**Background**

A housewares importer supplies own-brand cleaners to a discount chain and renegotiates the price every year. It needs a small robot vacuum cleaner with side brushing and a mop cloth for flats with hard floors. Buyers want to press one button and leave it. They don't expect maps or an app.

**Goals**

- Pick up dust, fluff and hair, and wipe behind with a dry or damp cloth.
- Sweep a path at least 220 mm wide and wipe at least 130 mm.
- Turn away from walls and furniture without help.
- Run 90 minutes per charge, rated 3.7 V and 3 W.
- Reach 400 Pa of suction with the inlet shut.
- Hold at least 150 ml of dirt.
- Let the owner empty the bin and remove brushes and cloth by hand, and change the battery with a screwdriver.

**Constraints**

- Volume: 200,000 a year.
- Works cost: at most 8 US dollars, with about 3% less asked each year.
- The body passes between chair legs 300 mm apart and under furniture 85 mm above the floor. Soft bristles may reach past the body.
- Mass: at most 850 g.
- Charging: within 4 hours from a 5 V phone charger, through the buyer's USB micro-B cable. The plug's grip measures up to 10.6 × 8.5 mm.
- Use: indoors, on flat hard floors, among hair and household dust.
- The maker moulds and assembles small plastic appliances. Its large moulds may have one side core at most. Assembly is hand work with screwdrivers and bench presses, without welding.

The designer's answer:

## What the brief asks of the machine

At about 750 g the robot weighs 7.4 N. At 3.7 V, 3 W allows 0.8 A for everything, so 90 minutes need 1.2 Ah. The price leaves little for motors and sensors. The hardest case is a blocked robot: it must turn away using only the grip of a lightly loaded wheel.

## Choices that set the layout

| Question | Taken | Alternative | Why it loses |
|---|---|---|---|
| Turning away | One driven wheel in a turret that swings when blocked | Two driven side wheels with bump switches | With brushes and fan it needs four motors instead of two, plus reversing electronics |
| Sweeping | Two brushes | One brush | From the slot's far end (30 mm) to the tips (126 mm) is 156 mm, short of 220 |
| Brush drive | Round belts from the travel motor | Gears | The brushes lie 78 mm from the turret; 15 mm wheels would need at least five idle gears a side, and would not slip when hair jams |
| Fan | Flat, under the bin | On edge | An 80 mm scroll with 6 mm under it stands 86 mm high before its walls; a 40 mm impeller would need 12,400 rpm, above the motor's 10,000 |

The body is 258 mm across and 73 mm high. The turret stands 79 mm ahead of centre, and two free wheels run 59.5 mm behind centre on a 140 mm track. The brushes sweep 98 mm circles and leave a 56 mm strip between them, which the 60 mm suction slot covers. The fan lies at the rear, the cell at one side, and the bin above the fan.

## A turret that turns away by itself

The turret carries about 3.4 N, or 1.7 N a wheel. Only one wheel is driven; the other runs loose on the axle. A vertical spindle drives the axle through equal bevel gears. When the wheel is blocked, its push and the gear's reaction swing the turret on a lever of 13.3 + 8 = 21.3 mm.

- Available at a grip of 0.5: 1.7 × 0.5 × 21.3 = 18 mN·m.
- Return spring: 0.5 mm wire, 14 coils of 14 mm. Its rate is 206,000 × 0.5⁴ / (64 × 14 × 14) = 1 mN·m per radian. Wound up by 600°, it holds straight ahead with about 10.5 mN·m.
- Needed to swing 100°, enough to pull away from a wall: 10.5 + 1.8 + 2 of friction = 14.3 mN·m. This takes a grip of about 0.4.
- To return, the spring must beat friction and drag: (10.5 − 2) / 21.3 = 0.4 N of drag at most. Running with the cloth takes about 0.3 N.

After 300° a ramp lifts the spring's leg out of its notch, so the turret can turn endlessly. No wire crosses it. At that angle the wire sees 32 × 15.7 / (π × 0.5³) = 1,280 MPa, before the blow of springing back.

A PTFE washer, 8/12 mm, bears the nose at 3.4 / 63 = 0.05 MPa. The spindle has its own bearing in the gearbox, so the belt doesn't pull on the turret's pivot.

## One motor for travel and brushes

A 130-size motor drives a single-start worm, a 30-tooth wheel and a 20:30 spur pair, 45:1 in all. At 9,500 rpm the 16 mm wheels turn at 211 rpm and give 0.18 m/s.

| At the spindle | mN·m |
|---|---|
| Wheel, 0.3 N × 8 mm | 2.4 |
| Two brushes at an estimated 3 each, × 10/12 | 5 |
| Motor, continuous: 0.7 × 45 × 0.4 | 12.6 |
| Wheel slipping at a grip of 0.9, with brushes | 17 |
| Motor, peak: 3.1 × 45 × 0.4 | 56 |

The wheel slips before the motor stalls. An equal reversing gear makes the brushes counter-rotate. The belts are stretched 6 to 7%. At the axle's thin end, 1.7 N on 2.2 mm gives only 9 MPa.

## Air, dirt and cloth

The 62 mm impeller at 8,000 rpm has a tip speed of 26 m/s, and ½ × 1.2 × 26² = 405 Pa. With the slot open we expect about 1.5 l/s. Through its 400 mm² that is 3.8 m/s.

The bin holds about 200 ml ahead of its filter. A 0.25 mm rubber flap covers the inlet inside the bin, and foam seals join the bin to slot and fan. A rubber lip behind the slot ends 0.5 mm above the floor.

The 154 × 68.5 mm cloth clings to two hook tapes. It stops 2.5 mm short of the battery door, so the cell can be changed with the cloth on.

## Materials and processes at 200,000 a year

| Pieces | Material | Process and what it asks |
|---|---|---|
| Base, shell, lid, battery door, button | ABS | Injection moulded; only the shell needs a side core, for the charging window |
| Bin and cover | Clear ABS | Injection moulded; snap arms, no side cores |
| Gearbox, fan and brush housings, turret cover, lip clamp, filter frame | ABS | Injection moulded; 1.6 mm walls on the housings |
| Turret carrier, wheels, worm, bevel and pulley gears, brush pulleys | Acetal | Injection moulded; the belt grooves need side slides, in small moulds |
| Worm wheel | PA6 | Injection moulded; unlike the acetal worm |
| Brush hubs, impeller | PP | Injection moulded; hubs then drilled for tufts |
| Light guide | PC | Injection moulded |
| Tyres | TPE | Injection moulded, stretched on |
| Axle, spindle, gear shaft, gear pin | Steel C10C | Cold headed, knurled under pressed parts |
| Return spring | Spring steel | Coiled wire |
| Lip | Rubber | Extruded, cut to length |
| Flap, seals, filter cloth, mop cloth | Rubber, foam, fabric | Die-cut |
| Board | FR4 | Etched and soldered |

Base and shell have walls of 2 and 2.2 mm. With the bin's well, these walls cover about 0.15 m²; at 3 mm they would gain some 140 g and break the mass limit.

Motors, cell, belts, tapes, plugs, washer, pins and screws are bought, and so are the tufted brushes, the hemmed cloth and the soldered board and leads. Brushes, cloth and board are made to our drawings, by the processes in the table. The cell is a protected 18650 of 1.5 Ah.

## Leads

Three leads with keyed plugs run from the board above the gearbox. The motor's lead enters through notches under the gearbox cover. The fan's passes under the long belt in floor clips. The cell's runs to a socket in the bay's roof.

## Building and servicing it

1. Snap the idlers into the base and clamp the lip.
2. Build turret, spring and spindle into the gearbox housing, then screw it to the base.
3. Lay in belts, gears and motor, and close the gearbox. Only then stretch the belts over the brush pulleys and fit their covers.
4. Fit fan and board, and plug in the leads.
5. Close the shell with six screws from below.
6. Add cell, door, seals, bin, lid, cloth and brushes.

Thirty tapping screws hold the robot, 18 of them one size. The lid unsnaps at a finger dish, the bin lifts out, the cloth peels off and the brushes pull off.

## Verdict against the brief

- **Body:** met, 258 mm across against 300 and 73 mm high against 85. Bristles reach 22 mm past the rim, diagonally ahead.
- **Mass:** met by estimate, 750 g against 850.
- **Sweeping and wiping widths:** met, 252 mm against 220 and 154 mm against 130.
- **Bin:** about 200 ml against 150 by volume, but only some 85 ml lies below the flap. Whether it still opens at 150 ml is to be tested; if not, the chimney must rise.
- **Power:** 0.75 A × 3.7 V = 2.8 W against 3, not shown while the brushes' drag is an estimate. The running current must be measured; above 0.8 A, that drag must come down.
- **Run time:** met by calculation, 1.5 / 0.75 = 2 h with a new cell, against 1.5, which would still allow 1 A.
- **Charging:** 3 h at 0.5 A plus the final taper; to be tested. The 12 × 9.6 mm window takes the plug, but the micro-B socket behind it isn't in the model yet and must be added to the board.
- **Suction, and pickup of dust, fluff and hair:** to be tested. The calculated 405 Pa leaves 1% for leaks; if it falls short, the impeller must run faster. Grit and rice will stay behind.
- **Turning away:** to be tested. A grip under 0.4 won't swing the turret far enough. A soaked cloth or a carpet can hold it swung, and the robot then circles; a damp cloth needs trials, and less drag if it does the same.
- **Hand emptying and battery change:** met; brushes and cloth come off by hand too, and one screw holds the door.
- **Use among hair and dust:** to be tested; the belts slip if a brush jams, but the bearings have no seals, and need them if hair gets in.
- **Moulds:** met, one side core on the shell, none on the base.
- **Assembly:** met, with screws, snaps, presses and some gluing by hand, without welding. Tufting the brushes, hemming the cloth and soldering board and leads need equipment of their own, so these pieces are bought finished, and their price belongs in the costing.
- **Cost:** not costed, so neither the 8 dollars nor the yearly 3% less is shown; quotes at 200,000 a year are needed. Two motors, no navigation sensors, and shared gears and screws serve it.

Safety at stairs is missed: nothing senses them, and a robot that drives over the edge can hit someone below. Before release it needs floor sensors under the rim that stop the travel motor before a wheel reaches the drop; the model below has none. Still to be worked out are their number and places, since the swung turret can pull the robot any way, the distance in which it stops from 0.18 m/s, their reading on black and shiny floors, their leads and inputs on the board, and what they add to the cost.

Two more weak spots stay open. The brush hubs run 1.6 mm above the floor, so thresholds stop the robot; the importer must say whether that will do, or hubs and turret must be raised. The return spring needs a wire grade fit for 1,280 MPa and the blow, then a life test.

design.py (build123d, millimetres) builds the pieces and their assembly, and ends with product, the parts list, where each made piece names the folder of its shop programs. Its other words: bodies: what moves as one, the first standing still; joins: how the copies of a body hold; joints: a tree, each at 0 in the pose drawn; flexible: thin and springy; couples: gears, screws, belts and cables; followers: pushed along until they touch; rolls: how it runs on the floor; springs: their two ends; cables: drawn only; order: each copy with the way it comes from, and how far; show: about six seconds of the product at work; along: threaded on before the wire is fixed; pushed: stays until it is moved on; bends: pressed aside as the other moves; in_place: wound, tied or threaded where it sits; limbs: a latch, tab or flap that bends as part of its piece; yearly: how many are made in a year; spec: the ratings, loads, sizes and flows of such a product; turn: leaves its place by turning; drives: what moves each axis; tolerances: datums, sizes and fits that matter, by piece. Part 1 of 3:

FILE: design.py
"""Round robot vacuum cleaner with a bump-and-go turret, two side brushes and a mop cloth. Its front points to -y."""

import functools
import math

from build123d import *


# Moulding
WALL, THIN, RIB = 2, 1.6, 1.2  # outer walls, inner housings, ribs
DRAFT, FINE = 1, 0.6  # degrees on walls and bosses, and on ribs and bores
SHAFT_D, STEP_D, PLAY = 2, 3, 0.2  # shafts and pins, the step on which their gears stop, and the play of a greased bore
BITE, BITE_BAND = 0.09, 0.035  # by which a hub's bore is under the crests of the knurl that it grips, and its tolerance either way
PIN_BITE = 0.03  # the same for the gear pin, which stands in ABS and carries no torque
RUN_BORE, PRESS_BORE = SHAFT_D + PLAY, SHAFT_D - BITE
GRIP = 0.05
LEAD_IN, CUT_R = 0.3, 1  # chamfer of bores and pins; corners of die-cut pieces
SHELL_SCREW, SCREW, FAN_SCREW, TURRET_SCREW = (2.6, 8), (2.2, 6.5), (2.2, 8), (1.7, 8)  # thread-forming pan heads: diameter, length
PILOT, BOSS_D, SCREW_HOLE = 0.79, 4.8, 2.5  # pilot hole per screw diameter; boss and clearance hole of a 2.2 screw
BOSS_H, LEG_D, LEG_SOCKET, LEG_PLAY = 6, 7.4, 1.5, 0.15  # the inner housings stand on hollow legs, whose sockets fit over short bosses of the base

# Body
BODY_R, HEIGHT = 129, 73
BASE_Z, SEAM_Z = 6, 25  # heights of the underside and of the seam
FLOOR_Z = BASE_Z + WALL
FOOT_Z = FLOOR_Z + BOSS_H
FLAT_R, EDGE_R, STEP = 115, 9, 1.4  # flat of the underside, its rounded edge, the step out to the flared band
EDGE_Z = BASE_Z + EDGE_R
MOUTH_R = 0.3  # blend round the openings of the underside
SPIGOT_R, SPIGOT_H, SPIGOT_GAP = 127.3, 2.5, 0.5  # the base's rim inside the shell
SHELL_WALL, SHELL_LEAN, SHOULDER_R = 2.2, 2, 26
RIM_SCREW_R, RIM_SCREWS, RIM_RECESS_D = 117, 6, 5.9
TOWER_Z, TOWER_RIM, SHELL_BOSS_D = 46, 1.8, 5.4  # the shell's bosses stand in cups on the base's towers
SLOT_W, SLOT_REAR, SLOT_END, SLOT_FRONT = 60, -42.5, -47.3, -50  # suction slot with an arched front edge
VENTS, VENT_W, VENT_PITCH, VENT_Y, VENT_Z = 4, 6.6, 9.8, 113.8, 13.5
LIP_L, LIP_T, LIP_Y, LIP_Z = 72, 1.2, -37, 0.5
LIP_FLANGE, CLAMP_Y, CLAMP_REAR, CLAMP_Z, CLAMP_PITCH = 3.4, -30.5, -27, 13, 30
CLIPS, BAY_CLIP = [(46, -72), (46, -44), (46, -8)], (-86, -20)  # pinch the fan's lead on the floor and the cell's on its bay

# Battery bay
DOOR_X, DOOR_W, DOOR_L, DOOR_T, DOOR_GAP = -94.5, 30, 74, 1.6, 0.25
TAB_W, TAB_Y, TAB_RIM = 10.6, 41.5, 1.3
DOOR_MARK = (6, 15, 28)  # oval beside the tab: width, length, place
TONGUE_W, TONGUE_T, TONGUE_L, DOOR_TONGUE_X = 6, 1.4, 2.6, 8
BAY_W, BAY_L, BAY_Y, BAY_Z, BAY_RIBS = 27, 69.5, 1.7, 27, (-20, 6)  # for one 18650 cell
CELL_D, CELL_L, CELL_X = 18.6, 68.5, -98  # 18650 with its protection board, in one sleeve
CELL_Z = BASE_Z + DOOR_T + CELL_D / 2
BAY_SOCKET, SOCKET_FLANGE, WING = (-85.4, 15), 1, 0.7  # the cell's receptacle in the bay's roof

# Idlers
IDLER_X, IDLER_Y, IDLER_D, IDLER_W = 70, 59.5, 27, 8
IDLER_WELL, IDLER_PIN_L = (14, 29), 20
IDLER_SEAT, PIN_THROAT, PIN_SEAT_L = 22.6, 1.85, 20.8  # the seat takes the longest ISO 2338 pin, 20.5

# Turret
TURRET_AT, TURRET_TURN = (0, -79), -7
OPENING_D, RING_D, RING_H, DIMPLE_X = 36.6, 39.6, 1, 21.7
TURRET_R, WAIST, EAR, EAR_Y, TURRET_Z, TURRET_WALL = 16.2, 9.3, 10.6, 10.5, 2.2, 1.2
TURRET_SCREWS = [(-7, -7.3), (7, 7.3)]
TURRET_HEAD_D, TURRET_SEAT_Z = 3.5, 3.5  # recesses for the screws' heads
WINDOW, WINDOW_Y = (7, 3.4), 8.3
WHEEL_D, WHEEL_W, TRACK = 16, 4.4, 26.6
WHEEL_SEAT = 12
RIDGE, KEYS, KEY_W = 0.5, 6, 2  # a notched ridge on each rim keys the tyre
STRETCH = 0.025  # by which a tyre's bore is under size
AXLE_Z = WHEEL_D / 2
AXLE_END = TRACK / 2 + WHEEL_W / 2
AXLE_BODY_D, AXLE_TIP_D, AXLE_HEAD, CAP_T = 2.5, 1.6, (3.8, 0.8), 0.8  # steps of the axle, and the closed end of a hub that stops on its shaft
DISC_D, DISC_Z, PIVOT_D, PIVOT_Z = 35, 17, 7.8, 26.5
DISC_TOP = DISC_Z + THIN
WASHER = (8, 12, 0.5)  # PTFE; it bears the nose

# Steering. The driven wheel lies on its bevel gear's side, so that its push swings the turret clockwise on a lever of TRACK / 2 + WHEEL_D / 2 = 21.3.
# The return spring holds the turret straight with 10.5 mN m, and 1 more for each radian of swing; washer and pivot add 2 either way.
# Running with the mop asks 6.5. A blocked wheel, loaded with 1.7 N, gives 18 at a grip of 0.5; the 100 degrees that free it from a wall ask 14.3.
SPRING_WIRE, SPRING_R, SPRING_COILS, SPRING_PITCH, SPRING_PRELOAD = 0.5, 7, 14, 0.58, 600  # as fitted; degrees that it is wound up
SPRING_LEGS, SPRING_Z = (22, 13), DISC_TOP + SPRING_WIRE / 2  # the lower leg lies in a notch of the turret's rim, the upper one against a peg
PEG_Y, PEG_H = (6, 10), 4  # it keeps the upper leg when the coil draws in on its arbor and closes up
NOTCH_R, NOTCH_W, NOTCH_H = 16.5, 1, 1.6  # its back is a slope, over which the leg ratchets when the turret is forced backward
RAMP_AT, RAMP_L, RAMP_H = -11, 14, 3  # after 300 degrees it lifts the leg out, which springs back and drops in again at straight ahead: the turret is endless
STOP_Y, STOP_TOE_Y, STOP_GAP = (-7, -21.1), -18.7, 0.7  # the stop's wall, its toe outside the well's rim, and its room over the turret
WEDGE_LEAN, WEDGE_H = 30, 4  # overhang on the stop, under which the leg's own push wedges it down into the notch
CHAMBER_R = 23.5  # the room round the spring

# Gears, all of module 0.5
MODULE, PRESSURE, BACKLASH = 0.5, 20, 0.07
BEVEL_TEETH, GEAR_TEETH, PINION_TEETH, WORM_WHEEL_TEETH = 16, 30, 20, 30
BEVEL_TOE, BEVEL_HEEL, BEVEL_BACK, BEVEL_HUB_D = 2.4, 4.2, 7.8, 5.2  # from the apex; the hub's diameter
WORM_D, WORM_L, WORM_NOSE, WORM_GAP = 6, 12, 3, 2  # pitch diameter, length, plain part, distance from the motor
WORM_LEAD = math.pi * MODULE
GEAR_W, PULLEY_W, HUB_D = 3.5, 4.4, 4.6
CORD_D, SMALL_PULLEY, BRUSH_PULLEY = 1.5, 10, 12  # diameters at the cord's middle
PULLEY_Z, PINION_Z, PINION_W = 29.5, 33.5, 4.2
BEARING_Z, BELT_Z = PULLEY_Z - PLAY, PULLEY_Z + PULLEY_W / 2
SPINDLE_Z, GEAR_SHAFT_Z, GEAR_PIN_Z, SHAFT_TOP = AXLE_Z + BEVEL_TOE, 24.5, 28.5, 45.5
TRAVEL_RATIO = WORM_WHEEL_TEETH * GEAR_TEETH / PINION_TEETH

# Side brushes
BRUSH_X, BRUSH_Y, RECESS_D, RECESS_Z = 77, -67, 45, 9.9
BRUSH_TURNS = {-1: 14, 1: 8}
BRUSH_HUB_D, BRUSH_RING_D, BRUSH_DISH_D, BRUSH_LOW, BRUSH_TOP = 28, 21.5, 17.5, 1.6, 9.1
TUFTS, TUFT_D, TUFT_Z, TUFT_SLOPE = 6, 2.4, 5.4, 19
TUFT_DEPTH, TUFT_GRIP = 4.5, 0.09
TUFT_R, TUFT_FAN, BRISTLE_D = 49, 5.5, 0.5
POST_AF, POST_Z, JOURNAL_D, JOURNAL_CORE, BRIDGE_SPAN = 4, 4.2, 6, 3, 25
POST_NECK, POST_NECK_Z, BEAD = 3.3, 7.9, 0.32  # two fingers of the hub snap into the post's neck
BRIDGE_Z, BRIDGE_FOOT_Z = PULLEY_Z + PULLEY_W + 0.3, RECESS_Z + WALL + BOSS_H
BELT_ANGLE = math.degrees(math.atan2(BRUSH_Y - TURRET_AT[1], BRUSH_X))
BRUSH_SPAN = math.hypot(BRUSH_X, BRUSH_Y - TURRET_AT[1])

# Gearbox, about the turret's axis
GEARBOX_Z = 27.5
SPLIT_Z, GEARBOX_TOP = PINION_Z + PINION_W + GEAR_W / 2, 48.9
GEAR_SPAN = MODULE * GEAR_TEETH
REVERSER_AT = (-GEAR_SPAN * math.cos(math.radians(BELT_ANGLE)), GEAR_SPAN * math.sin(math.radians(BELT_ANGLE)))
WORM_WHEEL_AT = (0, -MODULE * (GEAR_TEETH + PINION_TEETH) / 2)
MOTOR_X, MOTOR_Y = 10, WORM_WHEEL_AT[1] - (MODULE * WORM_WHEEL_TEETH + WORM_D) / 2
WORM_X = MOTOR_X - WORM_GAP
GEARBOX_ROOM = [(-24.5, 12, 5), (10, 12, 5), (10, -12, 3), (40, -12, 2), (40, -34, 2), (-9, -34, 4), (-24.5, -12, 5)]
GEARBOX_SCREWS = [(-30, -6), (14.5, 12.8), (29, -7.1), (23.5, -39.2)]  # clear of the belts, and outside the board, so that the cover lifts off with it
DOWELS, DOWEL_D, FUNNEL = [(-20.5, -26.5), (37.5, -7.1)], 2.2, 1  # they locate the cover, whose funnels find the shafts
GEARBOX_FEET = [(-28, -15), (26, 17), (45, -20)]
MOTOR_RIB_X, BELT_GAP = 23, 14
GATE_ROOM = 0.4  # for a gate's vestige: the floor is sunk round each pulley gear's bearing, and the brush post ends short
POST_TIP_Z = POST_Z + GATE_ROOM
FOOT_W, FOOT_RIB = 9, 4  # ribs along both sides of each foot carry the nose

# Motors
DRIVE_MOTOR = dict(d=20.1, flats=15.1, body=25, cap=5, tabs=3, shaft=9, boss=6.1, boss_h=1.6, screws=())  # size 130
FAN_MOTOR = dict(d=24.4, flats=24.4, body=12.3, cap=2.5, tabs=2.5, shaft=8, boss=6, boss_h=1.2, screws=(-8.5, 8.5))  # size 300
TERMINAL = 0.33  # of the can's diameter, from the axis
MOTOR_SCREW = (2, 4)

# Fan, about its own axis
FAN_AT = (0, 48)
SCROLL_Z, SCROLL_TOP, FAN_MOTOR_Z = 15, 29, 24.8
SCROLL_R, SCROLL_GROWTH, DUCT_W, DUCT_Y, DUCT_END_R = 37, 3, 38, 108, 119.8
FAN_SCREWS, FAN_LEG_D = [(28.5, -35), (-34.5, -31.5), (-41, 34), (31, 27)], 10.4  # the cover's legs stand in the housing's
IMPELLER_D, IMPELLER_Z, BLADES, BLADE_R, BLADE_SWEEP, HAT_R, HAT_Z = 62, 17.8, 14, 20.5, 32, 15.6, 29
INLET_D, THROAT_D, NECK_Z, GUARD_BARS, GUARD_Z = 46, 38, 36.5, 8, 37

# Bin well, lid and bin
WELL_Y, WELL_R, WELL_FRONT, WELL_Z = 8, 81, -60.5, 40
LEDGE, LID_GAP, LID_TONGUE_X = 5, 0.35, 28
LID_R, LID_FRONT, LID_Z = WELL_R + LEDGE, WELL_FRONT - LEDGE, HEIGHT - WALL
LID_TONGUE_Z = HEIGHT - SHELL_WALL - 0.1
CATCH_ANGLES, CATCH_ARC, CATCH_Z, LID_RIB_Y = (72, 108), 8, 58, 35
BARB, BARB_GAP = 1.05, 0.3  # how far a barb and its ledge stand off the root of a spring arm
FINGER = (28, 10, 17)  # diameter, depth, opening behind the lid's edge
SEAL_T, SEAL_W, SEAL_GAP = 4, 5.5, 2.6  # soft polyurethane foam, drawn free; the bin squeezes it by 35%
BIN_GAP, BIN_W, BIN_TOP, BIN_WALL, PLUG_H = 0.5, 130, 66.5, 1.5, 3
BIN_Z = WELL_Z + SEAL_GAP
BIN_FEET = [(x, y) for x in (-52, 52) for y in (-32, 50)]
HOOK_Y, HOOK_W, HOOK_X, HOOK_Z, THUMB_Y = -8, 10, BIN_W / 2 + 2.4, BIN_TOP - 12, 34  # the cover's two catches and its tab
CHIMNEY_Z, FLAP_SEAT, FLAP_T, FLAP_LIFT = 54, 3, 0.25, 45  # 40 Pa lift the flap that far
FILTER_Y, FILTER_T, FILTER_EDGE, FILTER_PANES, GAUZE_T = 21, 2, 3, 4, 0.5

# Board, about the turret's axis
BOARD_Z, BOARD_T = 52.5, 1.6
BOARD_TOP = BOARD_Z + BOARD_T
BOARD_EDGE = [(-25, 7, 2), (-25, -34, 2), (-12, -44, 2), (12, -44, 2), (25, -34, 2), (25, 7, 2)]
BOARD_SCREWS = [(-19, 1.5), (-8.5, -29.5), (19.5, -29.5)]
BUTTON_AT, LAMP_AT, BOARD_REST = (0, -3), (0, -19), (6.5, 3)
BUTTON_D, BUTTON_FLANGE, BUTTON_PLAY, BUTTON_SEAT, COLLAR_Z = 16, 1.7, 0.6, 1.5, 67
GUIDE_D, GUIDE_FLANGE, GUIDE_Z = 3, 1, BOARD_TOP + 2
SWITCH = dict(w=8, h=8, out=12.5, stem=(3, 2), travel=2.5, pitch=2.54, row=5, hole=0.9)
SOCKETS = {"cell": ((-20.5, -12), 3), "fan": ((20.5, -1), 2), "drive": ((20.5, -14), 2)}  # JST PH: place, poles
PH_PITCH, PH_W, PH_H, PH_HOLE, PLUG_TOP = 2, 4.5, 6, 0.75, 8
PORT, PORT_Z = (12, 9.6), BOARD_TOP + 1.3  # takes the grip of a USB micro-B plug, 10.6 x 8.5 at most
WIRE_D, WIRE_BEND = 1.1, 4  # 26 AWG, and its least radius

# Mop
CLOTH, CLOTH_Y, HEM, STITCH_PITCH, STITCH_SLANT, THREAD_W = (154, 68.5), 3.2, 6, 3.2, 2, 0.6
CLOTH_T, THREAD_T, THREAD_PROUD = 4, 0.2, 0.03  # the whole face lies on the floor, and the hem is drawn into the pile
TAPE, TAPE_Y = (140, 16, 2), (-24, 24)  # along both long edges; they press the loose pile on the floor as the robot's weight settles it on its bores and tyres

UP, DOWN = (Align.CENTER, Align.CENTER, Align.MIN), (Align.CENTER, Align.CENTER, Align.MAX)


# ---------------------------------------------------------------- sketches and features


def polar(radius, angle):
    return radius * math.cos(math.radians(angle)), radius * math.sin(math.radians(angle))


def lean(height, angle=DRAFT):
    """What a drafted wall moves sideways over that height."""
    return abs(height) * math.tan(math.radians(angle))


def shifted(points, by):
    return [(x + by[0], y + by[1]) for x, y in points]


def outline(points):
    """A closed polygon; a third number rounds that corner."""
    with BuildSketch() as sketch:
        Polygon(*[p[:2] for p in points], align=None)
        for x, y, *radius in points:
            if radius:
                fillet(sketch.vertices().sort_by_distance((x, y, 0))[0], radius[0])
    return sketch.sketch


def oblong(width, length, radius=0, at=(0, 0)):
    with BuildSketch() as sketch:
        with Locations(at):
            RectangleRounded(width, length, radius) if radius else Rectangle(width, length)
    return sketch.sketch


def band(width, y0, y1, radius=0, x=0):
    return oblong(width, abs(y1 - y0), radius, (x, (y0 + y1) / 2))


def grown(profile, amount):
    if not amount:
        return profile
    with BuildSketch() as sketch:
        add(profile)
        offset(amount=amount)
    return sketch.sketch


def prism(profile, z0, z1, draft=DRAFT):
    """The profile lies at z0 and is drawn up or down to z1, narrowing by the draft."""
    with BuildPart() as part:
        extrude(profile, abs(z1 - z0) if draft else z1 - z0, dir=(0, 0, 1), taper=draft)
    return Pos(0, 0, z0) * (part.part if part.part.center().Z * (z1 - z0) > 0 else part.part.mirror(Plane.XY))


def spun(points, arc=360):
    """A section (radius, height) turned about z."""
    with BuildPart() as part:
        revolve(Plane.XZ * outline(points), Axis.Z, arc)
    return part.part


def cone(d, z0, z1, draft=FINE):
    """Diameter d at z0, narrowing toward z1."""
    return spun([(0, z0), (d / 2, z0), (d / 2 - lean(z1 - z0, draft), z1), (0, z1)])


def post(d, z0, z1, draft=DRAFT):
    """Rooted at z0, with diameter d at its free end z1."""
    return cone(d + 2 * lean(z1 - z0, draft), z0, z1, draft)


def bore(d, z0, z1, draft=0, lead=LEAD_IN):
    """A hole with a lead-in at its mouth z0."""
    inward = math.copysign(lead, z1 - z0)
    return spun([(0, z0), (d / 2 + lead, z0), (d / 2, z0 + inward), (d / 2 - lean(z1 - z0, draft), z1), (0, z1)])


def pilot(screw, z0, z1):
    """A drafted hole in which that screw forms its thread."""
    return bore(PILOT * screw[0] + lean(screw[1], FINE), z0, z1, FINE)


def shaft_bearing(z0, z1, shaft=SHAFT_D, lead=LEAD_IN):
    """A drafted, greased bore with the running size at its middle."""
    return bore(shaft + PLAY + lean(z1 - z0, FINE), z0, z1, FINE, lead)


def leg_hollows(seat, top, room=LEG_D - 2 * RIB):
    """In a leg that stands on a boss: the well of its screw, the screw's hole, and the socket."""
    return [post(room, top, seat + THIN), cone(SCREW_HOLE, seat, seat + THIN, 0), bore(BOSS_D + LEG_PLAY + 2 * lean(LEG_SOCKET), seat - LEG_SOCKET, seat, DRAFT)]


def at_each(points, shape):
    return [Pos(x, y) * shape for x, y in points]


def flank(teeth):
    """Radius and half angle of an involute tooth at its root, in the middle of its flank and at its tip."""
    pitch = MODULE * teeth / 2
    base = pitch * math.cos(math.radians(PRESSURE))
    involute = lambda r: math.tan(a := math.acos(min(base / r, 1))) - a
    half = lambda r: (math.pi * MODULE - BACKLASH) / 4 / pitch + involute(pitch) - involute(r)
    return [(r, half(r)) for r in (pitch - 1.25 * MODULE, pitch, pitch + MODULE)]


def toothed(teeth, points):
    """A wheel's outline through three (radius, half angle) points of a flank, with a tooth on +x."""
    with BuildSketch() as sketch:
        with BuildLine():
            for k in range(teeth):
                rise, fall, following = ([polar(r, 360 * n / teeth + side * math.degrees(a)) for r, a in points] for n, side in ((k, -1), (k, 1), (k + 1, -1)))
                ThreePointArc(*rise)
                Line(rise[-1], fall[-1])
                ThreePointArc(*fall[::-1])
                Line(fall[0], following[0])
        make_face()
    return sketch.sketch


def meshed(turn, teeth, direction, mate_teeth):
    """The angle at which a mating wheel stands in that direction."""
    return direction + 180 + 180 / mate_teeth - (turn - direction) * teeth / mate_teeth


def belt_groove(pitch_d, z):
    floor, out = (pitch_d - CORD_D) / 2, pitch_d / 2 + CORD_D
    return spun([(floor, z - CORD_D / 2, 0.7), (out, z - CORD_D), (out, z + CORD_D), (floor, z + CORD_D / 2, 0.7)])


# ---------------------------------------------------------------- base


BRUSH_PLACES = {side: Pos(side * BRUSH_X, BRUSH_Y) * Rot(0, 0, 90 + side * (BELT_ANGLE - 90)) for side in (-1, 1)}  # +x points away from the gearbox
BRIDGE_EARS = [(0, -BRIDGE_SPAN / 2), (0, BRIDGE_SPAN / 2)]
BRIDGE_SCREWS = [tuple((place * Pos(*ear)).position)[:2] for place in BRUSH_PLACES.values() for ear in BRIDGE_EARS]
RIM_POINTS = [polar(RIM_SCREW_R, 360 * k / RIM_SCREWS) for k in range(RIM_SCREWS)]
IDLER_POINTS = [(-IDLER_X, IDLER_Y), (IDLER_X, IDLER_Y)]
CLAMP_SCREWS = [(k * CLAMP_PITCH, CLAMP_Y) for k in (-1, 0, 1)]
DOOR_TONGUES = [DOOR_X - DOOR_TONGUE_X, DOOR_X + DOOR_TONGUE_X]
LEDGE_Z = BASE_Z + DOOR_T
FAN_EAR_Z, WELL_TOP = SCROLL_TOP - THIN, DISC_TOP - 0.4
BASE_BOSSES = [(CLAMP_SCREWS, FLOOR_Z, CLAMP_Z), (shifted(GEARBOX_FEET, TURRET_AT) + shifted(FAN_SCREWS, FAN_AT), FLOOR_Z, FOOT_Z), (BRIDGE_SCREWS, RECESS_Z + WALL, BRIDGE_FOOT_Z)]  # places, root, top


def pan_section():
    edge_r, inner_r = FLAT_R + EDGE_R, SPIGOT_R - 1.1
    with BuildSketch() as section:
        with BuildLine():
            Line((0, BASE_Z), (FLAT_R, BASE_Z))
            RadiusArc((FLAT_R, BASE_Z), (edge_r, EDGE_Z), -EDGE_R)
            Line((edge_r, EDGE_Z), (edge_r + STEP, EDGE_Z))
            RadiusArc((edge_r + STEP, EDGE_Z), (BODY_R, SEAM_Z), -20)
            Polyline((BODY_R, SEAM_Z), (SPIGOT_R, SEAM_Z), (SPIGOT_R, SEAM_Z + SPIGOT_H - 0.6), (SPIGOT_R - LEAD_IN, SEAM_Z + SPIGOT_H), (inner_r, SEAM_Z + SPIGOT_H), (inner_r, SEAM_Z))
            RadiusArc((inner_r, SEAM_Z), (edge_r, EDGE_Z + WALL), 18)
            Line((edge_r, EDGE_Z + WALL), (edge_r - WALL, EDGE_Z))
            RadiusArc((edge_r - WALL, EDGE_Z), (FLAT_R, FLOOR_Z), EDGE_R - WALL)
            Polyline((FLAT_R, FLOOR_Z), (0, FLOOR_Z), (0, BASE_Z))
        make_face()
    return section.sketch


def pan_middle():
    """All that lies inside the middle of the pan's wall, and above it."""
    r, z = FLAT_R + EDGE_R - WALL / 2, BASE_Z + WALL / 2
    return spun([(0, z), (r, z, EDGE_R - WALL), (r, EDGE_Z), (SPIGOT_R - 0.6, EDGE_Z + 4), (SPIGOT_R - 0.6, HEIGHT), (0, HEIGHT)])


def slot_outline(grow=0):
    with BuildSketch() as sketch:
        with BuildLine():
            Polyline((-SLOT_W / 2, SLOT_END), (-SLOT_W / 2, SLOT_REAR), (SLOT_W / 2, SLOT_REAR), (SLOT_W / 2, SLOT_END))
            ThreePointArc((SLOT_W / 2, SLOT_END), (0, SLOT_FRONT), (-SLOT_W / 2, SLOT_END))
        make_face()
        fillet(sketch.vertices(), 1.5)
    return grown(sketch.sketch, grow)


def door_outline(grow=0):
    with BuildSketch() as sketch:
        with Locations((DOOR_X, 0)):
            RectangleRounded(DOOR_W + 2 * grow, DOOR_L + 2 * grow, 0.6 + grow)
        with Locations((DOOR_X, TAB_Y - TAB_W / 2)):
            SlotCenterToCenter(TAB_W, TAB_W + 2 * grow, rotation=90)
    return sketch.sketch


def idler_well(grow=0):
    width, length = (size + 2 * grow for size in IDLER_WELL)
    with BuildPart() as well:
        with Locations((0, 0, IDLER_D / 2)):
            Cylinder(length / 2, width + 1, rotation=(0, 90, 0))
            Box(width + 1, length, IDLER_D, align=DOWN)
        add(prism(oblong(width, length - 0.1, 1.5 + grow), BASE_Z, 2 * IDLER_D), mode=Mode.INTERSECT)
    return well.part


def pin_slot():
    """The idler's pin snaps through the throat into a round seat."""
    draft = 2 * lean(IDLER_D / 2 - BASE_Z, 2)
    with BuildPart() as slot:
        add(prism(oblong(PIN_SEAT_L + draft + 0.1, PIN_THROAT + draft), BASE_Z, IDLER_D / 2, 2))
        with Locations((0, 0, IDLER_D / 2)):
            Cylinder(SHAFT_D / 2, PIN_SEAT_L, rotation=(0, 90, 0))
    return slot.part


def turret_well():
    """Its rim carries the ramp that lifts the return spring's leg."""
    top = WELL_TOP + 0.4 + RAMP_H
    with BuildPart() as well:
        extrude(Plane.YZ * outline([(RAMP_L / 2, WELL_TOP), (-RAMP_L / 2, top), (-RAMP_L / 2 - 1.5, top), (-RAMP_L / 2 - 1.7, WELL_TOP)]), RING_D, dir=(1, 0, 0))
        add(cone(2 * RING_D, FLOOR_Z, WELL_TOP, 0))
        add(cone(RING_D + 0.4, FLOOR_Z, top + 1), mode=Mode.INTERSECT)
    return Rot(0, 0, RAMP_AT) * well.part


def cell_bay():
    with BuildPart() as bay:
        add(prism(oblong(BAY_W, BAY_L, 1, (DOOR_X, BAY_Y)), LEDGE_Z, BAY_Z))
        add([prism(oblong(BAY_W + 2, RIB + 0.2, at=(DOOR_X, y)), BAY_Z, CELL_Z - 2.5, FINE) for y in BAY_RIBS], mode=Mode.SUBTRACT)  # cradles
        with Locations((CELL_X, BAY_Y, CELL_Z)):
            Cylinder(CELL_D / 2 + 0.1, CELL_L - 2, rotation=(90, 0, 0))
        add(prism(oblong(CELL_D + 0.4, BAY_L - 1.6, at=(CELL_X, BAY_Y)), LEDGE_Z - 1, CELL_Z, FINE))
    return bay.part


@functools.cache
def base_mouths():
    """The openings with a blend round their edge: brush recesses, suction slot, vents, screw recesses and idler wells."""
    return [
        *(place * spun([(0, BASE_Z), (RECESS_D / 2, BASE_Z), (RECESS_D / 2 - 0.3, RECESS_Z, 0.8), (0, RECESS_Z)]) for place in BRUSH_PLACES.values()),
        prism(slot_outline(), BASE_Z, WELL_Z, FINE),
        *(prism(band(VENT_W, VENT_Y, BODY_R, 0.6, (k - (VENTS - 1) / 2) * VENT_PITCH), BASE_Z, VENT_Z) for k in range(VENTS)),
        *at_each(RIM_POINTS, cone(RIM_RECESS_D, BASE_Z, TOWER_Z - WALL, 0.5)),
        *at_each(IDLER_POINTS, idler_well()),
    ]


@functools.cache
def base_hollows():
    """Everything that opens to the underside."""
    door_front = -DOOR_L / 2 - DOOR_GAP
    return [
        Pos(*TURRET_AT) * bore(OPENING_D, BASE_Z - RING_H, DISC_TOP + RAMP_H, FINE),
        *at_each(shifted([(-DIMPLE_X, 0), (DIMPLE_X, 0)], TURRET_AT), cone(1.6, BASE_Z, BASE_Z + 0.6, 10)),
        *base_mouths(),
        prism(oblong(LIP_L + 0.4, LIP_T + 0.3, at=(0, LIP_Y)), BASE_Z, FLOOR_Z),
        *at_each(RIM_POINTS, cone(SHELL_SCREW[0] + 0.4, TOWER_Z - WALL, TOWER_Z)),
        *at_each(IDLER_POINTS, pin_slot()),
        prism(door_outline(DOOR_GAP), BASE_Z, LEDGE_Z, 0),
        cell_bay(),
        *(prism(band(TONGUE_W + 0.8, door_front, door_front + 7, x=x), BASE_Z, FLOOR_Z + 2.4) for x in DOOR_TONGUES),
        Pos(DOOR_X, TAB_Y) * pilot(SCREW, LEDGE_Z, LEDGE_Z + SCREW[1]),
        prism(oblong(PH_W + 0.3, socket_length(3) + 0.3, at=BAY_SOCKET), BAY_Z, BAY_Z + THIN, 0),
    ]


def make_base():
    door_front = -DOOR_L / 2 - DOOR_GAP
    with BuildPart() as base:
        with PolarLocations(RIM_SCREW_R, RIM_SCREWS):  # screw towers, each tied to the rim
            add(cone(RIM_RECESS_D + 3.2, BASE_Z, TOWER_Z + TOWER_RIM, 0.5))
            add(prism(oblong(10, RIB + 0.2, at=(8, 0)), BASE_Z, SEAM_Z - 2, FINE))
        with Locations(*BRUSH_PLACES.values()):  # roofs of the brush recesses, with the bearings
            add(cone(RECESS_D + 2 * WALL, BASE_Z, RECESS_Z + WALL, 5))
            add(post(JOURNAL_D + 3.2, RECESS_Z, BEARING_Z, FINE))
        add(prism(band(DUCT_W + 2 * THIN, DUCT_Y - THIN, BODY_R, 2), BASE_Z, SCROLL_Z))  # exhaust pocket
        add(prism(band(DUCT_W, DUCT_Y, BODY_R + 2, 1), SCROLL_Z, BASE_Z), mode=Mode.SUBTRACT)
        add(pan_middle(), mode=Mode.INTERSECT)
        revolve(Plane.XZ * pan_section(), Axis.Z)
        with Locations(TURRET_AT):  # turret well, the wall of the spring's room, and the ring on the underside
            add(turret_well())
            add(post(2 * (CHAMBER_R + RIB), FLOOR_Z, GEARBOX_Z, FINE) - bore(2 * CHAMBER_R, GEARBOX_Z, FLOOR_Z, FINE))
            add(spun([(0, BASE_Z), (0, BASE_Z - RING_H), (RING_D / 2 - 0.1, BASE_Z - RING_H, 0.6), (RING_D / 2, BASE_Z)]))
        add(prism(slot_outline(THIN), FLOOR_Z, WELL_Z, FINE))  # riser from the slot to the bin
        with Locations(*IDLER_POINTS):
            add(idler_well(THIN))
            add(prism(oblong(PIN_SEAT_L + 2 * WALL, SHAFT_D + 2 * THIN, 1), FLOOR_Z, IDLER_D / 2 + SHAFT_D / 2 + THIN))
        add(prism(door_outline(THIN), FLOOR_Z - 1, LEDGE_Z + THIN, 0))  # the door's ledge, the bay and the boss of its screw
        add(prism(oblong(BAY_W + 2 * THIN, BAY_L + 2 * THIN, 1 + THIN, (DOOR_X, BAY_Y)), FLOOR_Z, BAY_Z + THIN))
        add(Pos(DOOR_X, TAB_Y) * post(BOSS_D, FLOOR_Z, LEDGE_Z + SCREW[1] + RIB))
        add([prism(band(TONGUE_W + 0.8, door_front - 2 * TONGUE_L, door_front + 0.5, x=x), FLOOR_Z, FLOOR_Z + 2, 0) for x in DOOR_TONGUES], mode=Mode.SUBTRACT)
        add([boss for points, root, top in BASE_BOSSES for boss in at_each(points, post(BOSS_D, root, top))])
        for points, cores, z in ((CLIPS, 2, FLOOR_Z), ([BAY_CLIP], 3, BAY_Z + THIN)):
            with Locations(*points):
                with GridLocations(cores * WIRE_D + RIB - 0.1, 1, 2, 1):
                    add(prism(oblong(RIB + 0.2, 4, 0.5), z, z + 5))
        add(base_hollows() + at_each(RIM_POINTS, bore(SHELL_BOSS_D + 0.5, TOWER_Z + TOWER_RIM, TOWER_Z, DRAFT)), mode=Mode.SUBTRACT)
        add([hole for points, root, top in BASE_BOSSES for hole in at_each(points, pilot(SCREW, top, root - 0.6))], mode=Mode.SUBTRACT)
        with Locations(*BRUSH_PLACES.values()):
            add(bore(JOURNAL_D + 0.25, BEARING_Z, RECESS_Z, FINE), mode=Mode.SUBTRACT)
        underside = base.faces().filter_by(lambda face: face.geom_type in (GeomType.PLANE, GeomType.TORUS) and abs(face.bounding_box().min.Z - BASE_Z) < 0.01 and face.area > 100 and face.normal_at().Z < -0.1)
        fillet(underside.edges().filter_by(lambda edge: any(mouth.distance_to(edge @ 0.5) < 0.001 for mouth in base_mouths())), MOUTH_R)
    return base.part


def make_battery_door():
    front = -DOOR_L / 2
    with BuildPart() as door:
        add(prism(door_outline(), BASE_Z, LEDGE_Z, 0))
        for x in DOOR_TONGUES:
            add(prism(band(TONGUE_W, front, front + TONGUE_T, x=x), LEDGE_Z, FLOOR_Z + 0.1, 0))
            add(prism(band(TONGUE_W, front - TONGUE_L, front + TONGUE_T, x=x), FLOOR_Z + 0.1, FLOOR_Z + 0.1 + TONGUE_T, 0))
        with BuildSketch(Plane.XY.offset(BASE_Z)):
            with Locations((DOOR_X, DOOR_MARK[2])):
                SlotOverall(DOOR_MARK[1], DOOR_MARK[0], rotation=90)
            with Locations((DOOR_X, (TAB_Y + DOOR_L / 2) / 2)):  # the tab is sunk inside a rim
                Rectangle(TAB_W - 2 * TAB_RIM, TAB_Y - DOOR_L / 2)
            with Locations((DOOR_X, TAB_Y)):
                Circle(TAB_W / 2 - TAB_RIM)
        extrude(amount=0.3, mode=Mode.SUBTRACT)
        with Locations((DOOR_X, TAB_Y, LEDGE_Z)):
            Hole(SCREW_HOLE / 2)
    return door.part


def lip_section():
    """A blade with a flange that the clamp holds, in y and z."""
    front, rear = LIP_Y - LIP_T / 2, LIP_Y + LIP_T / 2
    return [(front, LIP_Z), (rear, LIP_Z), (rear, FLOOR_Z), (front + LIP_FLANGE, FLOOR_Z), (front + LIP_FLANGE, FLOOR_Z + LIP_T), (front, FLOOR_Z + LIP_T)]


def make_lip():
    with BuildPart() as lip:
        extrude(Plane.YZ * outline(lip_section()), LIP_L / 2, both=True)
    return lip.part


def make_lip_clamp():
    with BuildPart() as clamp:
        add(prism(band(LIP_L + 2, LIP_Y - 1, CLAMP_REAR, 2), CLAMP_Z, CLAMP_Z + THIN, 0))
        add(prism(oblong(LIP_L - 2, THIN, at=(0, LIP_Y + 1.6)), CLAMP_Z, FLOOR_Z + 0.78 * LIP_T))  # squeezes the flange by 22%
        with Locations(*[(x, y, CLAMP_Z + THIN) for x, y in CLAMP_SCREWS]):
            Hole(SCREW_HOLE / 2)
    return clamp.part


# ---------------------------------------------------------------- shell and lid


BUTTON_POINT, LAMP_POINT = shifted([BUTTON_AT, LAMP_AT], TURRET_AT)
CATCH_PLACES = [Pos(0, WELL_Y) * Rot(0, 0, angle) for angle in CATCH_ANGLES]


def shell_skin(inset=0):
    top = HEIGHT - inset
    return spun([(0, SEAM_Z), (BODY_R - inset, SEAM_Z), (BODY_R - inset - lean(top - SEAM_Z, SHELL_LEAN), top, SHOULDER_R - inset), (0, top)])


def well_outline(grow=0, width=4 * BODY_R):
    """A circle with a flat at the front, which well, bin and lid share."""
    with BuildSketch() as sketch:
        with Locations((0, WELL_Y)):
            Circle(WELL_R + grow)
        add(band(width, WELL_FRONT - grow, BODY_R), mode=Mode.INTERSECT)
        fillet(sketch.vertices(), 10 + grow)
    return sketch.sketch


def finger_dish(grow=0):
    """Lets a fingertip under the lid's rear edge."""
    d, depth, opening = FINGER
    r, floor = d / 2 + grow, HEIGHT - depth - grow
    return Pos(0, WELL_Y + LID_R + opening - d / 2) * spun([(0, HEIGHT), (r, HEIGHT), (r - 1, floor, 3 + grow), (0, floor)])


def port_cutter():
    """The charging window, drawn out toward the front."""
    with BuildPart() as port:
        with BuildSketch(Plane.XZ.offset(BODY_R - 8)):
            with Locations((0, PORT_Z)):
                RectangleRounded(*PORT, 2)
        extrude(amount=60)
    return port.part


@functools.cache
def shell_hollows():
    """Everything that opens to the top."""
    front = LID_FRONT - LID_GAP
    return [
        prism(well_outline(LEDGE + LID_GAP), HEIGHT, LID_Z, 0),
        prism(well_outline(), LID_Z, WELL_Z),
        finger_dish(),
        prism(slot_outline(THIN - lean(WELL_Z - FLOOR_Z, FINE) + 0.3), WELL_Z, WELL_Z - WALL, 0),
        Pos(*FAN_AT) * cone(THROAT_D + 2 * THIN + 0.6, WELL_Z, WELL_Z - WALL, 0),
        *(prism(band(2 * TONGUE_W + 0.8, front, front + 8, x=x), HEIGHT, LID_Z - 3, 0) for x in (-LID_TONGUE_X, LID_TONGUE_X)),
        *(place * Rot(0, 0, -CATCH_ARC / 2 - 0.5) * spun([(WELL_R + WALL + 0.3, HEIGHT), (LID_R + BARB + 0.15, HEIGHT), (LID_R + BARB_GAP, CATCH_Z), (WELL_R + WALL + 0.5, CATCH_Z)], CATCH_ARC + 1) for place in CATCH_PLACES),
        Pos(*BUTTON_POINT) * bore(BUTTON_D + 2 * BUTTON_PLAY, HEIGHT, COLLAR_Z, FINE),
    ]


def make_shell():
    front, under = LID_FRONT - LID_GAP, HEIGHT - SHELL_WALL
    with BuildPart() as dome:
        add(shell_skin())
        add(shell_skin(SHELL_WALL), mode=Mode.SUBTRACT)
        add(bore(2 * (SPIGOT_R + SPIGOT_GAP), SEAM_Z, SEAM_Z + SPIGOT_H + 0.2), mode=Mode.SUBTRACT)
    with BuildPart() as shell:
        with PolarLocations(RIM_SCREW_R, RIM_SCREWS):  # screw bosses, each tied to the wall
            add(post(SHELL_BOSS_D, HEIGHT, TOWER_Z))
            add(prism(oblong(12, RIB + 0.4, at=(7.8, 0)), HEIGHT, TOWER_Z + 3, FINE))
        add(finger_dish(WALL))
        add(shell_skin(SHELL_WALL / 2), mode=Mode.INTERSECT)
        add(dome.part)
        add(prism(well_outline(LEDGE + WALL), under, LID_Z - WALL, 0))  # the lid's ledge and the bin's well
        add(prism(well_outline(WALL), LID_Z, WELL_Z - WALL))
        with Locations(*CATCH_PLACES):  # walls that the lid's barbs catch under
            add(prism(oblong(3.4, 16.5, at=(LID_R + 0.9, 0)), under, CATCH_Z))
        add([Pos(*BUTTON_POINT) * post(BUTTON_D + 2 * BUTTON_PLAY + 2.6, under, COLLAR_Z), Pos(*LAMP_POINT) * post(GUIDE_D + 2.6, under, COLLAR_Z)])
        add([prism(band(2 * TONGUE_W + 0.8, front - 2 * TONGUE_L, front + 0.5, x=x), under, LID_Z - 3, 0) for x in (-LID_TONGUE_X, LID_TONGUE_X)], mode=Mode.SUBTRACT)
        add([*shell_hollows(), port_cutter()], mode=Mode.SUBTRACT)
        add([Pos(*LAMP_POINT) * bore(GUIDE_D + 0.2, COLLAR_Z, HEIGHT), *at_each(RIM_POINTS, pilot(SHELL_SCREW, TOWER_Z, TOWER_Z + 19))], mode=Mode.SUBTRACT)
    return shell.part


def catch_section(face, top, ledge):
    """A spring arm that hangs from top, with a barb under the ledge: a shallow lead-in below, a 45 degree shoulder above, so that a finger pulls it open."""
    neck, tip = BARB_GAP / 2, ledge - 3.3
    return [(face - RIB, top), (face, top), (face + neck, ledge + BARB_GAP - neck), (face + BARB, ledge + BARB_GAP - BARB), (face + neck, tip), (face - RIB + neck, tip)]


def make_lid():
    with BuildPart() as lid:
        add(prism(well_outline(LEDGE), LID_Z, HEIGHT, 0))
        fillet(lid.faces().sort_by(Axis.Z)[-1].edges(), 0.6)
        for x in (-LID_TONGUE_X, LID_TONGUE_X):
            add(prism(band(2 * TONGUE_W, LID_FRONT - LID_GAP + 0.15, LID_FRONT + TONGUE_T, x=x), HEIGHT - 1, LID_TONGUE_Z, 0))  # stands proud, to keep the barbs in
            add(prism(band(2 * TONGUE_W, LID_FRONT - TONGUE_L, LID_FRONT + TONGUE_T, x=x), LID_TONGUE_Z, LID_TONGUE_Z - TONGUE_T, 0))
        with Locations(*CATCH_PLACES):
            add(Rot(0, 0, -CATCH_ARC / 2) * spun(catch_section(LID_R, LID_Z, CATCH_Z), CATCH_ARC))
        with BuildSketch() as ribs:  # they stiffen the lid, and hold the bin on its seals close to the tongues and catches
            add([band(RIB + 0.2, WELL_FRONT + 3, WELL_Y + WELL_R - 8, x=x) for x in (-LID_TONGUE_X, LID_TONGUE_X)])
            add([oblong(BIN_W - 10, RIB + 0.2, at=(0, WELL_Y + y)) for y in (-LID_RIB_Y, LID_RIB_Y)])
        add(prism(ribs.sketch, LID_Z, BIN_TOP + BIN_WALL, FINE))
    return lid.part


def make_button():
    stem_top, flange_z = BOARD_TOP + SWITCH["out"], COLLAR_Z - BUTTON_PLAY
    r = BUTTON_D / 2
    with BuildPart() as button:
        add(spun([(0, HEIGHT), (r, HEIGHT, 0.8), (r + 0.1, flange_z), (r + BUTTON_FLANGE, flange_z), (r + BUTTON_FLANGE, flange_z - RIB), (r - 1.2, flange_z - RIB), (r - 1.35, HEIGHT - THIN), (0, HEIGHT - THIN)]))
        add(post(5.6, HEIGHT - THIN, stem_top - BUTTON_SEAT))
        add(prism(oblong(*(size - GRIP for size in SWITCH["stem"])), stem_top - BUTTON_SEAT, stem_top, 0), mode=Mode.SUBTRACT)
        add(cone(1.8, stem_top, HEIGHT - THIN), mode=Mode.SUBTRACT)
    return button.part


def make_light_guide():
    r = GUIDE_D / 2
    with BuildPart() as guide:
        add(spun([(0, GUIDE_Z), (r - 0.2, GUIDE_Z), (r, COLLAR_Z - RIB), (r + GUIDE_FLANGE, COLLAR_Z - RIB), (r + GUIDE_FLANGE, COLLAR_Z), (r, COLLAR_Z), (r, HEIGHT - LEAD_IN), (r - LEAD_IN, HEIGHT), (0, HEIGHT)]))
    return guide.part


# ---------------------------------------------------------------- bin and filter


BIN_FLOOR = BIN_Z + BIN_WALL
FILTER_W, FILTER_H = BIN_W - 2 * BIN_WALL - 0.3, BIN_TOP - BIN_FLOOR
FILTER_GROOVE = FILTER_T + RIB + 0.35  # between the middles of its two ribs
GAUZE = (FILTER_W - 3 * FILTER_EDGE, FILTER_H - 3)
CHIMNEY_FRONT = SLOT_FRONT - FLAP_SEAT
FLAP = (SLOT_W + 2, SLOT_REAR - CHIMNEY_FRONT + 2)
FLAP_Y = (SLOT_REAR + CHIMNEY_FRONT) / 2
INLET_Y, INLET_L = (SLOT_REAR + SLOT_FRONT) / 2, SLOT_REAR - SLOT_FRONT
INLET_SEAL = (SLOT_W + 2 * SEAL_W, INLET_L + 2 * SEAL_W, SEAL_W)
INLET_HOLE = [(side * x, y - INLET_Y, CUT_R) for side in (1, -1) for x, y in ((SLOT_W / 6, SLOT_FRONT + 0.3), (SLOT_W / 2, SLOT_END), (SLOT_W / 2, SLOT_REAR))[::side]]  # follows the riser's rim, and so covers the gap round it


def bin_outline(inset=0):
    """Flat sides leave room for the fingers in the round well."""
    return well_outline(-BIN_GAP - inset, BIN_W - 2 * inset)


def hook_eyes(wall=0):
    """The shafts beside the bin in which the cover's arms hang, widened by that wall."""
    width = HOOK_X + BARB_GAP + lean(BIN_TOP - HOOK_Z) - BIN_W / 2
    return [prism(oblong(width + 2 * wall, HOOK_W + 1.2 + 2 * wall, at=(side * (BIN_W + width) / 2, HOOK_Y)), BIN_TOP, HOOK_Z) for side in (-1, 1)]


def make_bin():
    with BuildPart() as dust_bin:
        add([prism(bin_outline(), BIN_TOP, BIN_Z), *hook_eyes(RIB)])
        add(hook_eyes(), mode=Mode.SUBTRACT)
        add(prism(bin_outline(BIN_WALL), BIN_TOP, BIN_FLOOR), mode=Mode.SUBTRACT)
        add(at_each(BIN_FEET, post(2.5, BIN_Z, WELL_Z, 5)))
        add(prism(band(SLOT_W + 2 * BIN_WALL, CHIMNEY_FRONT - BIN_WALL, SLOT_REAR + BIN_WALL, 2), BIN_FLOOR, CHIMNEY_Z))  # chimney with a seat for the flap
        add(prism(band(SLOT_W, CHIMNEY_FRONT, SLOT_REAR, 1), BIN_Z, CHIMNEY_Z - BIN_WALL), mode=Mode.SUBTRACT)
        add(prism(band(SLOT_W - 0.6, SLOT_FRONT, SLOT_REAR - 0.3, 1), CHIMNEY_Z - BIN_WALL, CHIMNEY_Z, 0), mode=Mode.SUBTRACT)
        with Locations((0, FILTER_Y)):  # grooves for the filter, along the floor and up both sides
            with GridLocations(1, FILTER_GROOVE, 1, 2):
                add(prism(oblong(FILTER_W, RIB + 0.2), BIN_FLOOR, BIN_FLOOR + 1.2, 0))
                add([prism(oblong(4.2, RIB + 0.2, at=(side * (FILTER_W / 2 - 1.4), 0)), BIN_FLOOR, BIN_TOP - PLUG_H - 1, FINE) for side in (-1, 1)])
        add(Pos(*FAN_AT) * cone(THROAT_D, BIN_Z, BIN_FLOOR), mode=Mode.SUBTRACT)
    return dust_bin.part


def make_bin_cover():
    with BuildPart() as arm:
        extrude(Plane.XZ * outline(catch_section(HOOK_X, BIN_TOP, HOOK_Z)), HOOK_W / 2, both=True)
    with BuildPart() as cover:
        add(prism(bin_outline(), BIN_TOP, BIN_TOP + BIN_WALL, 0))
        add(prism(bin_outline(BIN_WALL + 0.25), BIN_TOP, BIN_TOP - PLUG_H))  # dips into the bin
        add(prism(bin_outline(BIN_WALL + RIB + 0.25), BIN_TOP - PLUG_H, BIN_TOP), mode=Mode.SUBTRACT)
        with Locations((0, FILTER_Y)):  # groove for the filter's upper edge
            with GridLocations(1, FILTER_GROOVE, 1, 2):
                add(prism(oblong(FILTER_W - RIB, RIB + 0.2), BIN_TOP, BIN_TOP - RIB, 0))
        add(prism(oblong(10, 16, 3, (BIN_W / 2, THUMB_Y)), BIN_TOP, BIN_TOP + BIN_WALL, 0))  # thumb tab
        add(prism(oblong(2 * HOOK_X, HOOK_W, at=(0, HOOK_Y)), BIN_TOP, BIN_TOP + BIN_WALL, 0))
        with Locations((0, HOOK_Y)):
            with PolarLocations(0, 2):
                add(arm.part)
    return cover.part


def make_filter_frame():
    """Lies flat: y is its height in the bin."""
    top, foot, notch_x, notch_y = FILTER_W / 2, FILTER_W / 2 - lean(FILTER_H), FILTER_W / 2 - RIB - 0.35, FILTER_H - PLUG_H - 0.15
    side = [(foot, 0), (top - 0.05, notch_y), (notch_x, notch_y), (notch_x, FILTER_H)]
    pitch = (GAUZE[0] - 2) / FILTER_PANES
    with BuildPart() as frame:
        extrude(outline(side + [(-x, y) for x, y in side[::-1]]), FILTER_T, dir=(0, 0, 1))
        with BuildSketch():
            with Locations((0, FILTER_H / 2)):
                with GridLocations(pitch, 1, FILTER_PANES, 1):
                    RectangleRounded(pitch - 2, FILTER_H - 2 * FILTER_EDGE - 1, 1.5)
        extrude(amount=FILTER_T, mode=Mode.SUBTRACT)
    return frame.part


def make_filter_cloth():
    with BuildPart() as cloth:
        extrude(oblong(*GAUZE, CUT_R), GAUZE_T)
    return cloth.part


def make_inlet_flap():
    with BuildPart() as flap:
        extrude(oblong(*FLAP, CUT_R), FLAP_T)
    return flap.part


def make_inlet_seal():
    with BuildPart() as seal:
        extrude(oblong(*INLET_SEAL), SEAL_T)
        extrude(outline(INLET_HOLE), SEAL_T, mode=Mode.SUBTRACT)
    return seal.part


def make_fan_seal():
    with BuildPart() as seal:
        Cylinder(THROAT_D / 2 + SEAL_W, SEAL_T, align=UP)
        Hole(THROAT_D / 2)
    return seal.part


# ---------------------------------------------------------------- turret and wheels


def turret_outline(inset=0):
    with BuildSketch() as sketch:
        Circle(TURRET_R - inset)
        Rectangle(2 * (EAR - inset), 2 * TURRET_R + 2, mode=Mode.INTERSECT)
        with GridLocations(2 * (WAIST - inset) + 10, 1, 2, 1):
            RectangleRounded(10, 2 * (EAR_Y + inset), 0.6 + inset, mode=Mode.SUBTRACT)
    return sketch.sketch

def turret_room():
    with BuildSketch() as sketch:
        Circle(TURRET_R - TURRET_WALL - 0.1)
        Rectangle(2 * (WAIST - TURRET_WALL - 0.1), 2 * TURRET_R, mode=Mode.INTERSECT)
        fillet(sketch.vertices(), 1)
    return sketch.sketch


def axle_bearing():
    with BuildPart() as bearing:
        with Locations((0, 0, AXLE_Z)):
            Cylinder(RUN_BORE / 2, EAR, rotation=(0, 90, 0), align=UP)
            Cylinder((AXLE_BODY_D + PLAY) / 2, EAR, rotation=(0, 90, 0), align=DOWN)
    return bearing.part


def make_turret_carrier():
    r, rim, hub_z, top = PIVOT_D / 2, DISC_TOP + NOTCH_H, AXLE_Z + BEVEL_BACK + 0.15, PIVOT_Z - 0.3
    push = SPRING_R + SPRING_WIRE / 2
    notch = [(push, rim), (push, DISC_TOP), (push - NOTCH_W, DISC_TOP), (0, rim)]
    with BuildPart() as carrier:
        add(prism(turret_outline(), DISC_Z, AXLE_Z, FINE))
        add(prism(oblong(2 * EAR, 2 * SHAFT_D + 1), DISC_Z, AXLE_Z, FINE))  # ribs that bear on the axle close to the wheels
        add(prism(turret_room(), AXLE_Z, DISC_Z, FINE), mode=Mode.SUBTRACT)
        add(spun([(0, DISC_Z), (DISC_D / 2, DISC_Z), (DISC_D / 2, DISC_TOP), (r, DISC_TOP), (r - 0.08, top - LEAD_IN), (r - 0.08 - LEAD_IN, top), (0, top)]))  # disc and pivot
        add(spun([(NOTCH_R - 0.7, DISC_TOP), (NOTCH_R + 0.7, DISC_TOP), (NOTCH_R + 0.6, rim), (NOTCH_R - 0.6, rim)]))
        extrude(Plane.XZ.offset(PIVOT_D) * outline(notch), DISC_D / 2, dir=(0, -1, 0), mode=Mode.SUBTRACT)  # takes the spring's leg
        add(post(STEP_D + 3, DISC_Z, hub_z))
        add(at_each(TURRET_SCREWS, post(3.8, DISC_Z, AXLE_Z)))
        with GridLocations(1, 2 * WINDOW_Y - WINDOW[1] + RIB + 0.2, 1, 2):  # tongues that locate the cover by its windows
            add(prism(oblong(WINDOW[0] - 0.1, RIB + 0.2), DISC_Z, TURRET_Z + 0.3, FINE))
        add([axle_bearing(), shaft_bearing(hub_z, top, STEP_D), *at_each(TURRET_SCREWS, pilot(TURRET_SCREW, AXLE_Z, DISC_Z))], mode=Mode.SUBTRACT)
    return carrier.part


def make_return_spring():
    """Right-handed, so that the swing winds it tighter."""
    r, height = SPRING_WIRE / 2, SPRING_COILS * SPRING_PITCH
    with BuildPart() as spring:
        add(spun([(SPRING_R - r, -r), (SPRING_R + r, -r), (SPRING_R + r, height + r), (SPRING_R - r, height + r)]))
        for z, length, align in ((0, SPRING_LEGS[0], UP), (height, SPRING_LEGS[1], DOWN)):
            with Locations((SPRING_R, 0, z)):
                Cylinder(r - 0.01, length, rotation=(90, 0, 0), align=align)
    return spring.part


def make_turret_cover():
    floor = TURRET_Z + TURRET_WALL
    with BuildPart() as cover:
        add(prism(turret_outline(), AXLE_Z, TURRET_Z, FINE))
        add(prism(turret_room(), AXLE_Z, floor, FINE), mode=Mode.SUBTRACT)
        add(at_each(TURRET_SCREWS, post(4.2, floor, AXLE_Z)))
        with GridLocations(1, 2 * WINDOW_Y, 1, 2):
            add(prism(oblong(*WINDOW), TURRET_Z, floor, 0), mode=Mode.SUBTRACT)
        with Locations(*TURRET_SCREWS):
            add([cone(TURRET_HEAD_D, TURRET_Z, TURRET_SEAT_Z, 0), cone(TURRET_SCREW[0] + 0.3, TURRET_SEAT_Z, AXLE_Z, 0)], mode=Mode.SUBTRACT)
        add(axle_bearing(), mode=Mode.SUBTRACT)
    return cover.part


def tyre_keys(seat_d, width):
    with BuildPart() as keys:
        with PolarLocations(seat_d / 2 + RIDGE, KEYS, start_angle=180 / KEYS):
            Box(2 * RIDGE, width, 2)
    return keys.part


def wheel_body(seat_d, width, bore_d, below, above, cap=0):
    """Rim with a ridge that keys the tyre, web and hub; the hub reaches below and above the middle plane, and a cap closes it above."""
    r, w, hub = seat_d / 2, width / 2 - 0.4, bore_d / 2 + RIB + 0.1
    half = lambda end: [(hub - lean(end), end), (hub, 0.7), (r - RIB - 0.1, 0.7), (r - RIB, w), (r - 0.2, w), (r, w - 0.3), (r, 0.6), (r + RIDGE, 0.45)]
    with BuildPart() as wheel:
        add(spun([(0, above), *half(above), *[(x, -z) for x, z in half(below)[::-1]], (0, -below)]))
        add([bore(bore_d, -below, above - cap), tyre_keys(seat_d + 0.1, KEY_W + 0.1)], mode=Mode.SUBTRACT)
    return wheel.part


def tyre_body(d, seat_d, width, crown):
    """Stretched onto the rim, over its ridge."""
    r, w = seat_d * (1 - STRETCH) / 2, width / 2
    with BuildPart() as tyre:
        with BuildSketch(Plane.XZ):
            with BuildLine():
                Polyline((d / 2 - crown, w), (r, w), (r, 0.65), (seat_d / 2 + RIDGE, 0.5), (seat_d / 2 + RIDGE, -0.5), (r, -0.65), (r, -w), (d / 2 - crown, -w))
                ThreePointArc((d / 2 - crown, -w), (d / 2, 0), (d / 2 - crown, w))
            make_face()
        revolve(axis=Axis.Z)
        add(tyre_keys(seat_d + 0.1, KEY_W))
    return tyre.part


def make_drive_wheel():
    return wheel_body(WHEEL_SEAT, WHEEL_W, AXLE_TIP_D - BITE, WHEEL_W / 2, WHEEL_W / 2 + CAP_T, CAP_T)


def make_loose_wheel():
    return wheel_body(WHEEL_SEAT, WHEEL_W, AXLE_BODY_D + PLAY, WHEEL_W / 2 - 0.1, TRACK / 2 - EAR - 0.1)


def make_drive_tyre():
    return tyre_body(WHEEL_D, WHEEL_SEAT, WHEEL_W, 1.1)


def make_idler_wheel():
    return wheel_body(IDLER_SEAT, IDLER_W, RUN_BORE, IDLER_WELL[0] / 2 - 0.5, IDLER_WELL[0] / 2 - 0.5)


def make_idler_tyre():
    return tyre_body(IDLER_D, IDLER_SEAT, IDLER_W, 0.8)


def pin_profile(start, *steps):
    """From the lower end up: each step's diameter and the height at which it ends. Both ends are chamfered."""
    corners, z = [], start
    for d, end in steps:
        corners += [(d / 2, z), (d / 2, end)]
        z = end
    (r0, _), *middle, (r1, _) = corners
    return [(0, start), (r0 - 0.2, start), (r0, start + LEAD_IN), *middle, (r1, z - LEAD_IN), (r1 - 0.2, z), (0, z)]


AXLE_PROFILE = pin_profile(-AXLE_END - AXLE_HEAD[1], (AXLE_HEAD[0], -AXLE_END), (AXLE_BODY_D, BEVEL_TOE), (SHAFT_D, AXLE_END - WHEEL_W), (AXLE_TIP_D, AXLE_END))
AXLE_PROFILE[7] = (SHAFT_D / 2, EAR)  # a cone leads the bevel gear onto its seat
SPINDLE_PROFILE = pin_profile(SPINDLE_Z, (SHAFT_D, AXLE_Z + BEVEL_BACK), (STEP_D, PULLEY_Z), (SHAFT_D, SHAFT_TOP))
GEAR_SHAFT_PROFILE = pin_profile(GEAR_SHAFT_Z, (STEP_D, PULLEY_Z), (SHAFT_D, SHAFT_TOP))
GEAR_PIN_PROFILE = pin_profile(GEAR_PIN_Z, (SHAFT_D, SHAFT_TOP))


def make_axle():
    """The head keeps the loose wheel on. The bevel gear passes over the thin tip, and is pressed over its knurl up to the shoulder; the drive wheel takes the tip's knurl."""
    return spun(AXLE_PROFILE)


def make_spindle():
    """Knurled under both gears, which stop on the shoulders of its middle."""
    return spun(SPINDLE_PROFILE)


def make_gear_shaft():
    """Knurled under the reversing gear, which stops on its foot."""
    return spun(GEAR_SHAFT_PROFILE)


def make_gear_pin():
    """Knurled where it stands in the housing; the worm wheel runs on its plain part."""
    return spun(GEAR_PIN_PROFILE)


def make_bevel_gear():
    """One of a mitre pair, with its apex at the origin."""
    back = MODULE * BEVEL_TEETH / math.sqrt(2)  # length of the back cone, on which the teeth are involute
    slopes = [((r / (2 * back - r)), a * math.sqrt(2)) for r, a in flank(BEVEL_TEETH * math.sqrt(2))]
    with BuildPart() as gear:
        loft([Pos(0, 0, z) * toothed(BEVEL_TEETH, [(z * slope, a) for slope, a in slopes]) for z in (BEVEL_TOE, BEVEL_HEEL)], ruled=True)
        Cylinder(MODULE * (BEVEL_TEETH + math.sqrt(2)) / 2, BEVEL_BACK, align=UP, mode=Mode.INTERSECT)
        add(post(BEVEL_HUB_D, BEVEL_HEEL, BEVEL_BACK))
        add(bore(PRESS_BORE, BEVEL_BACK, BEVEL_TOE), mode=Mode.SUBTRACT)
    return gear.part


# ---------------------------------------------------------------- gearbox


def web_pocket(teeth, top):
    """Cores a gear out between hub and rim."""
    hub, rim = HUB_D / 2, MODULE * teeth / 2 - 1.9
    return spun([(hub, top), (hub + 0.1, top - 2), (rim - 0.1, top - 2), (rim, top)])
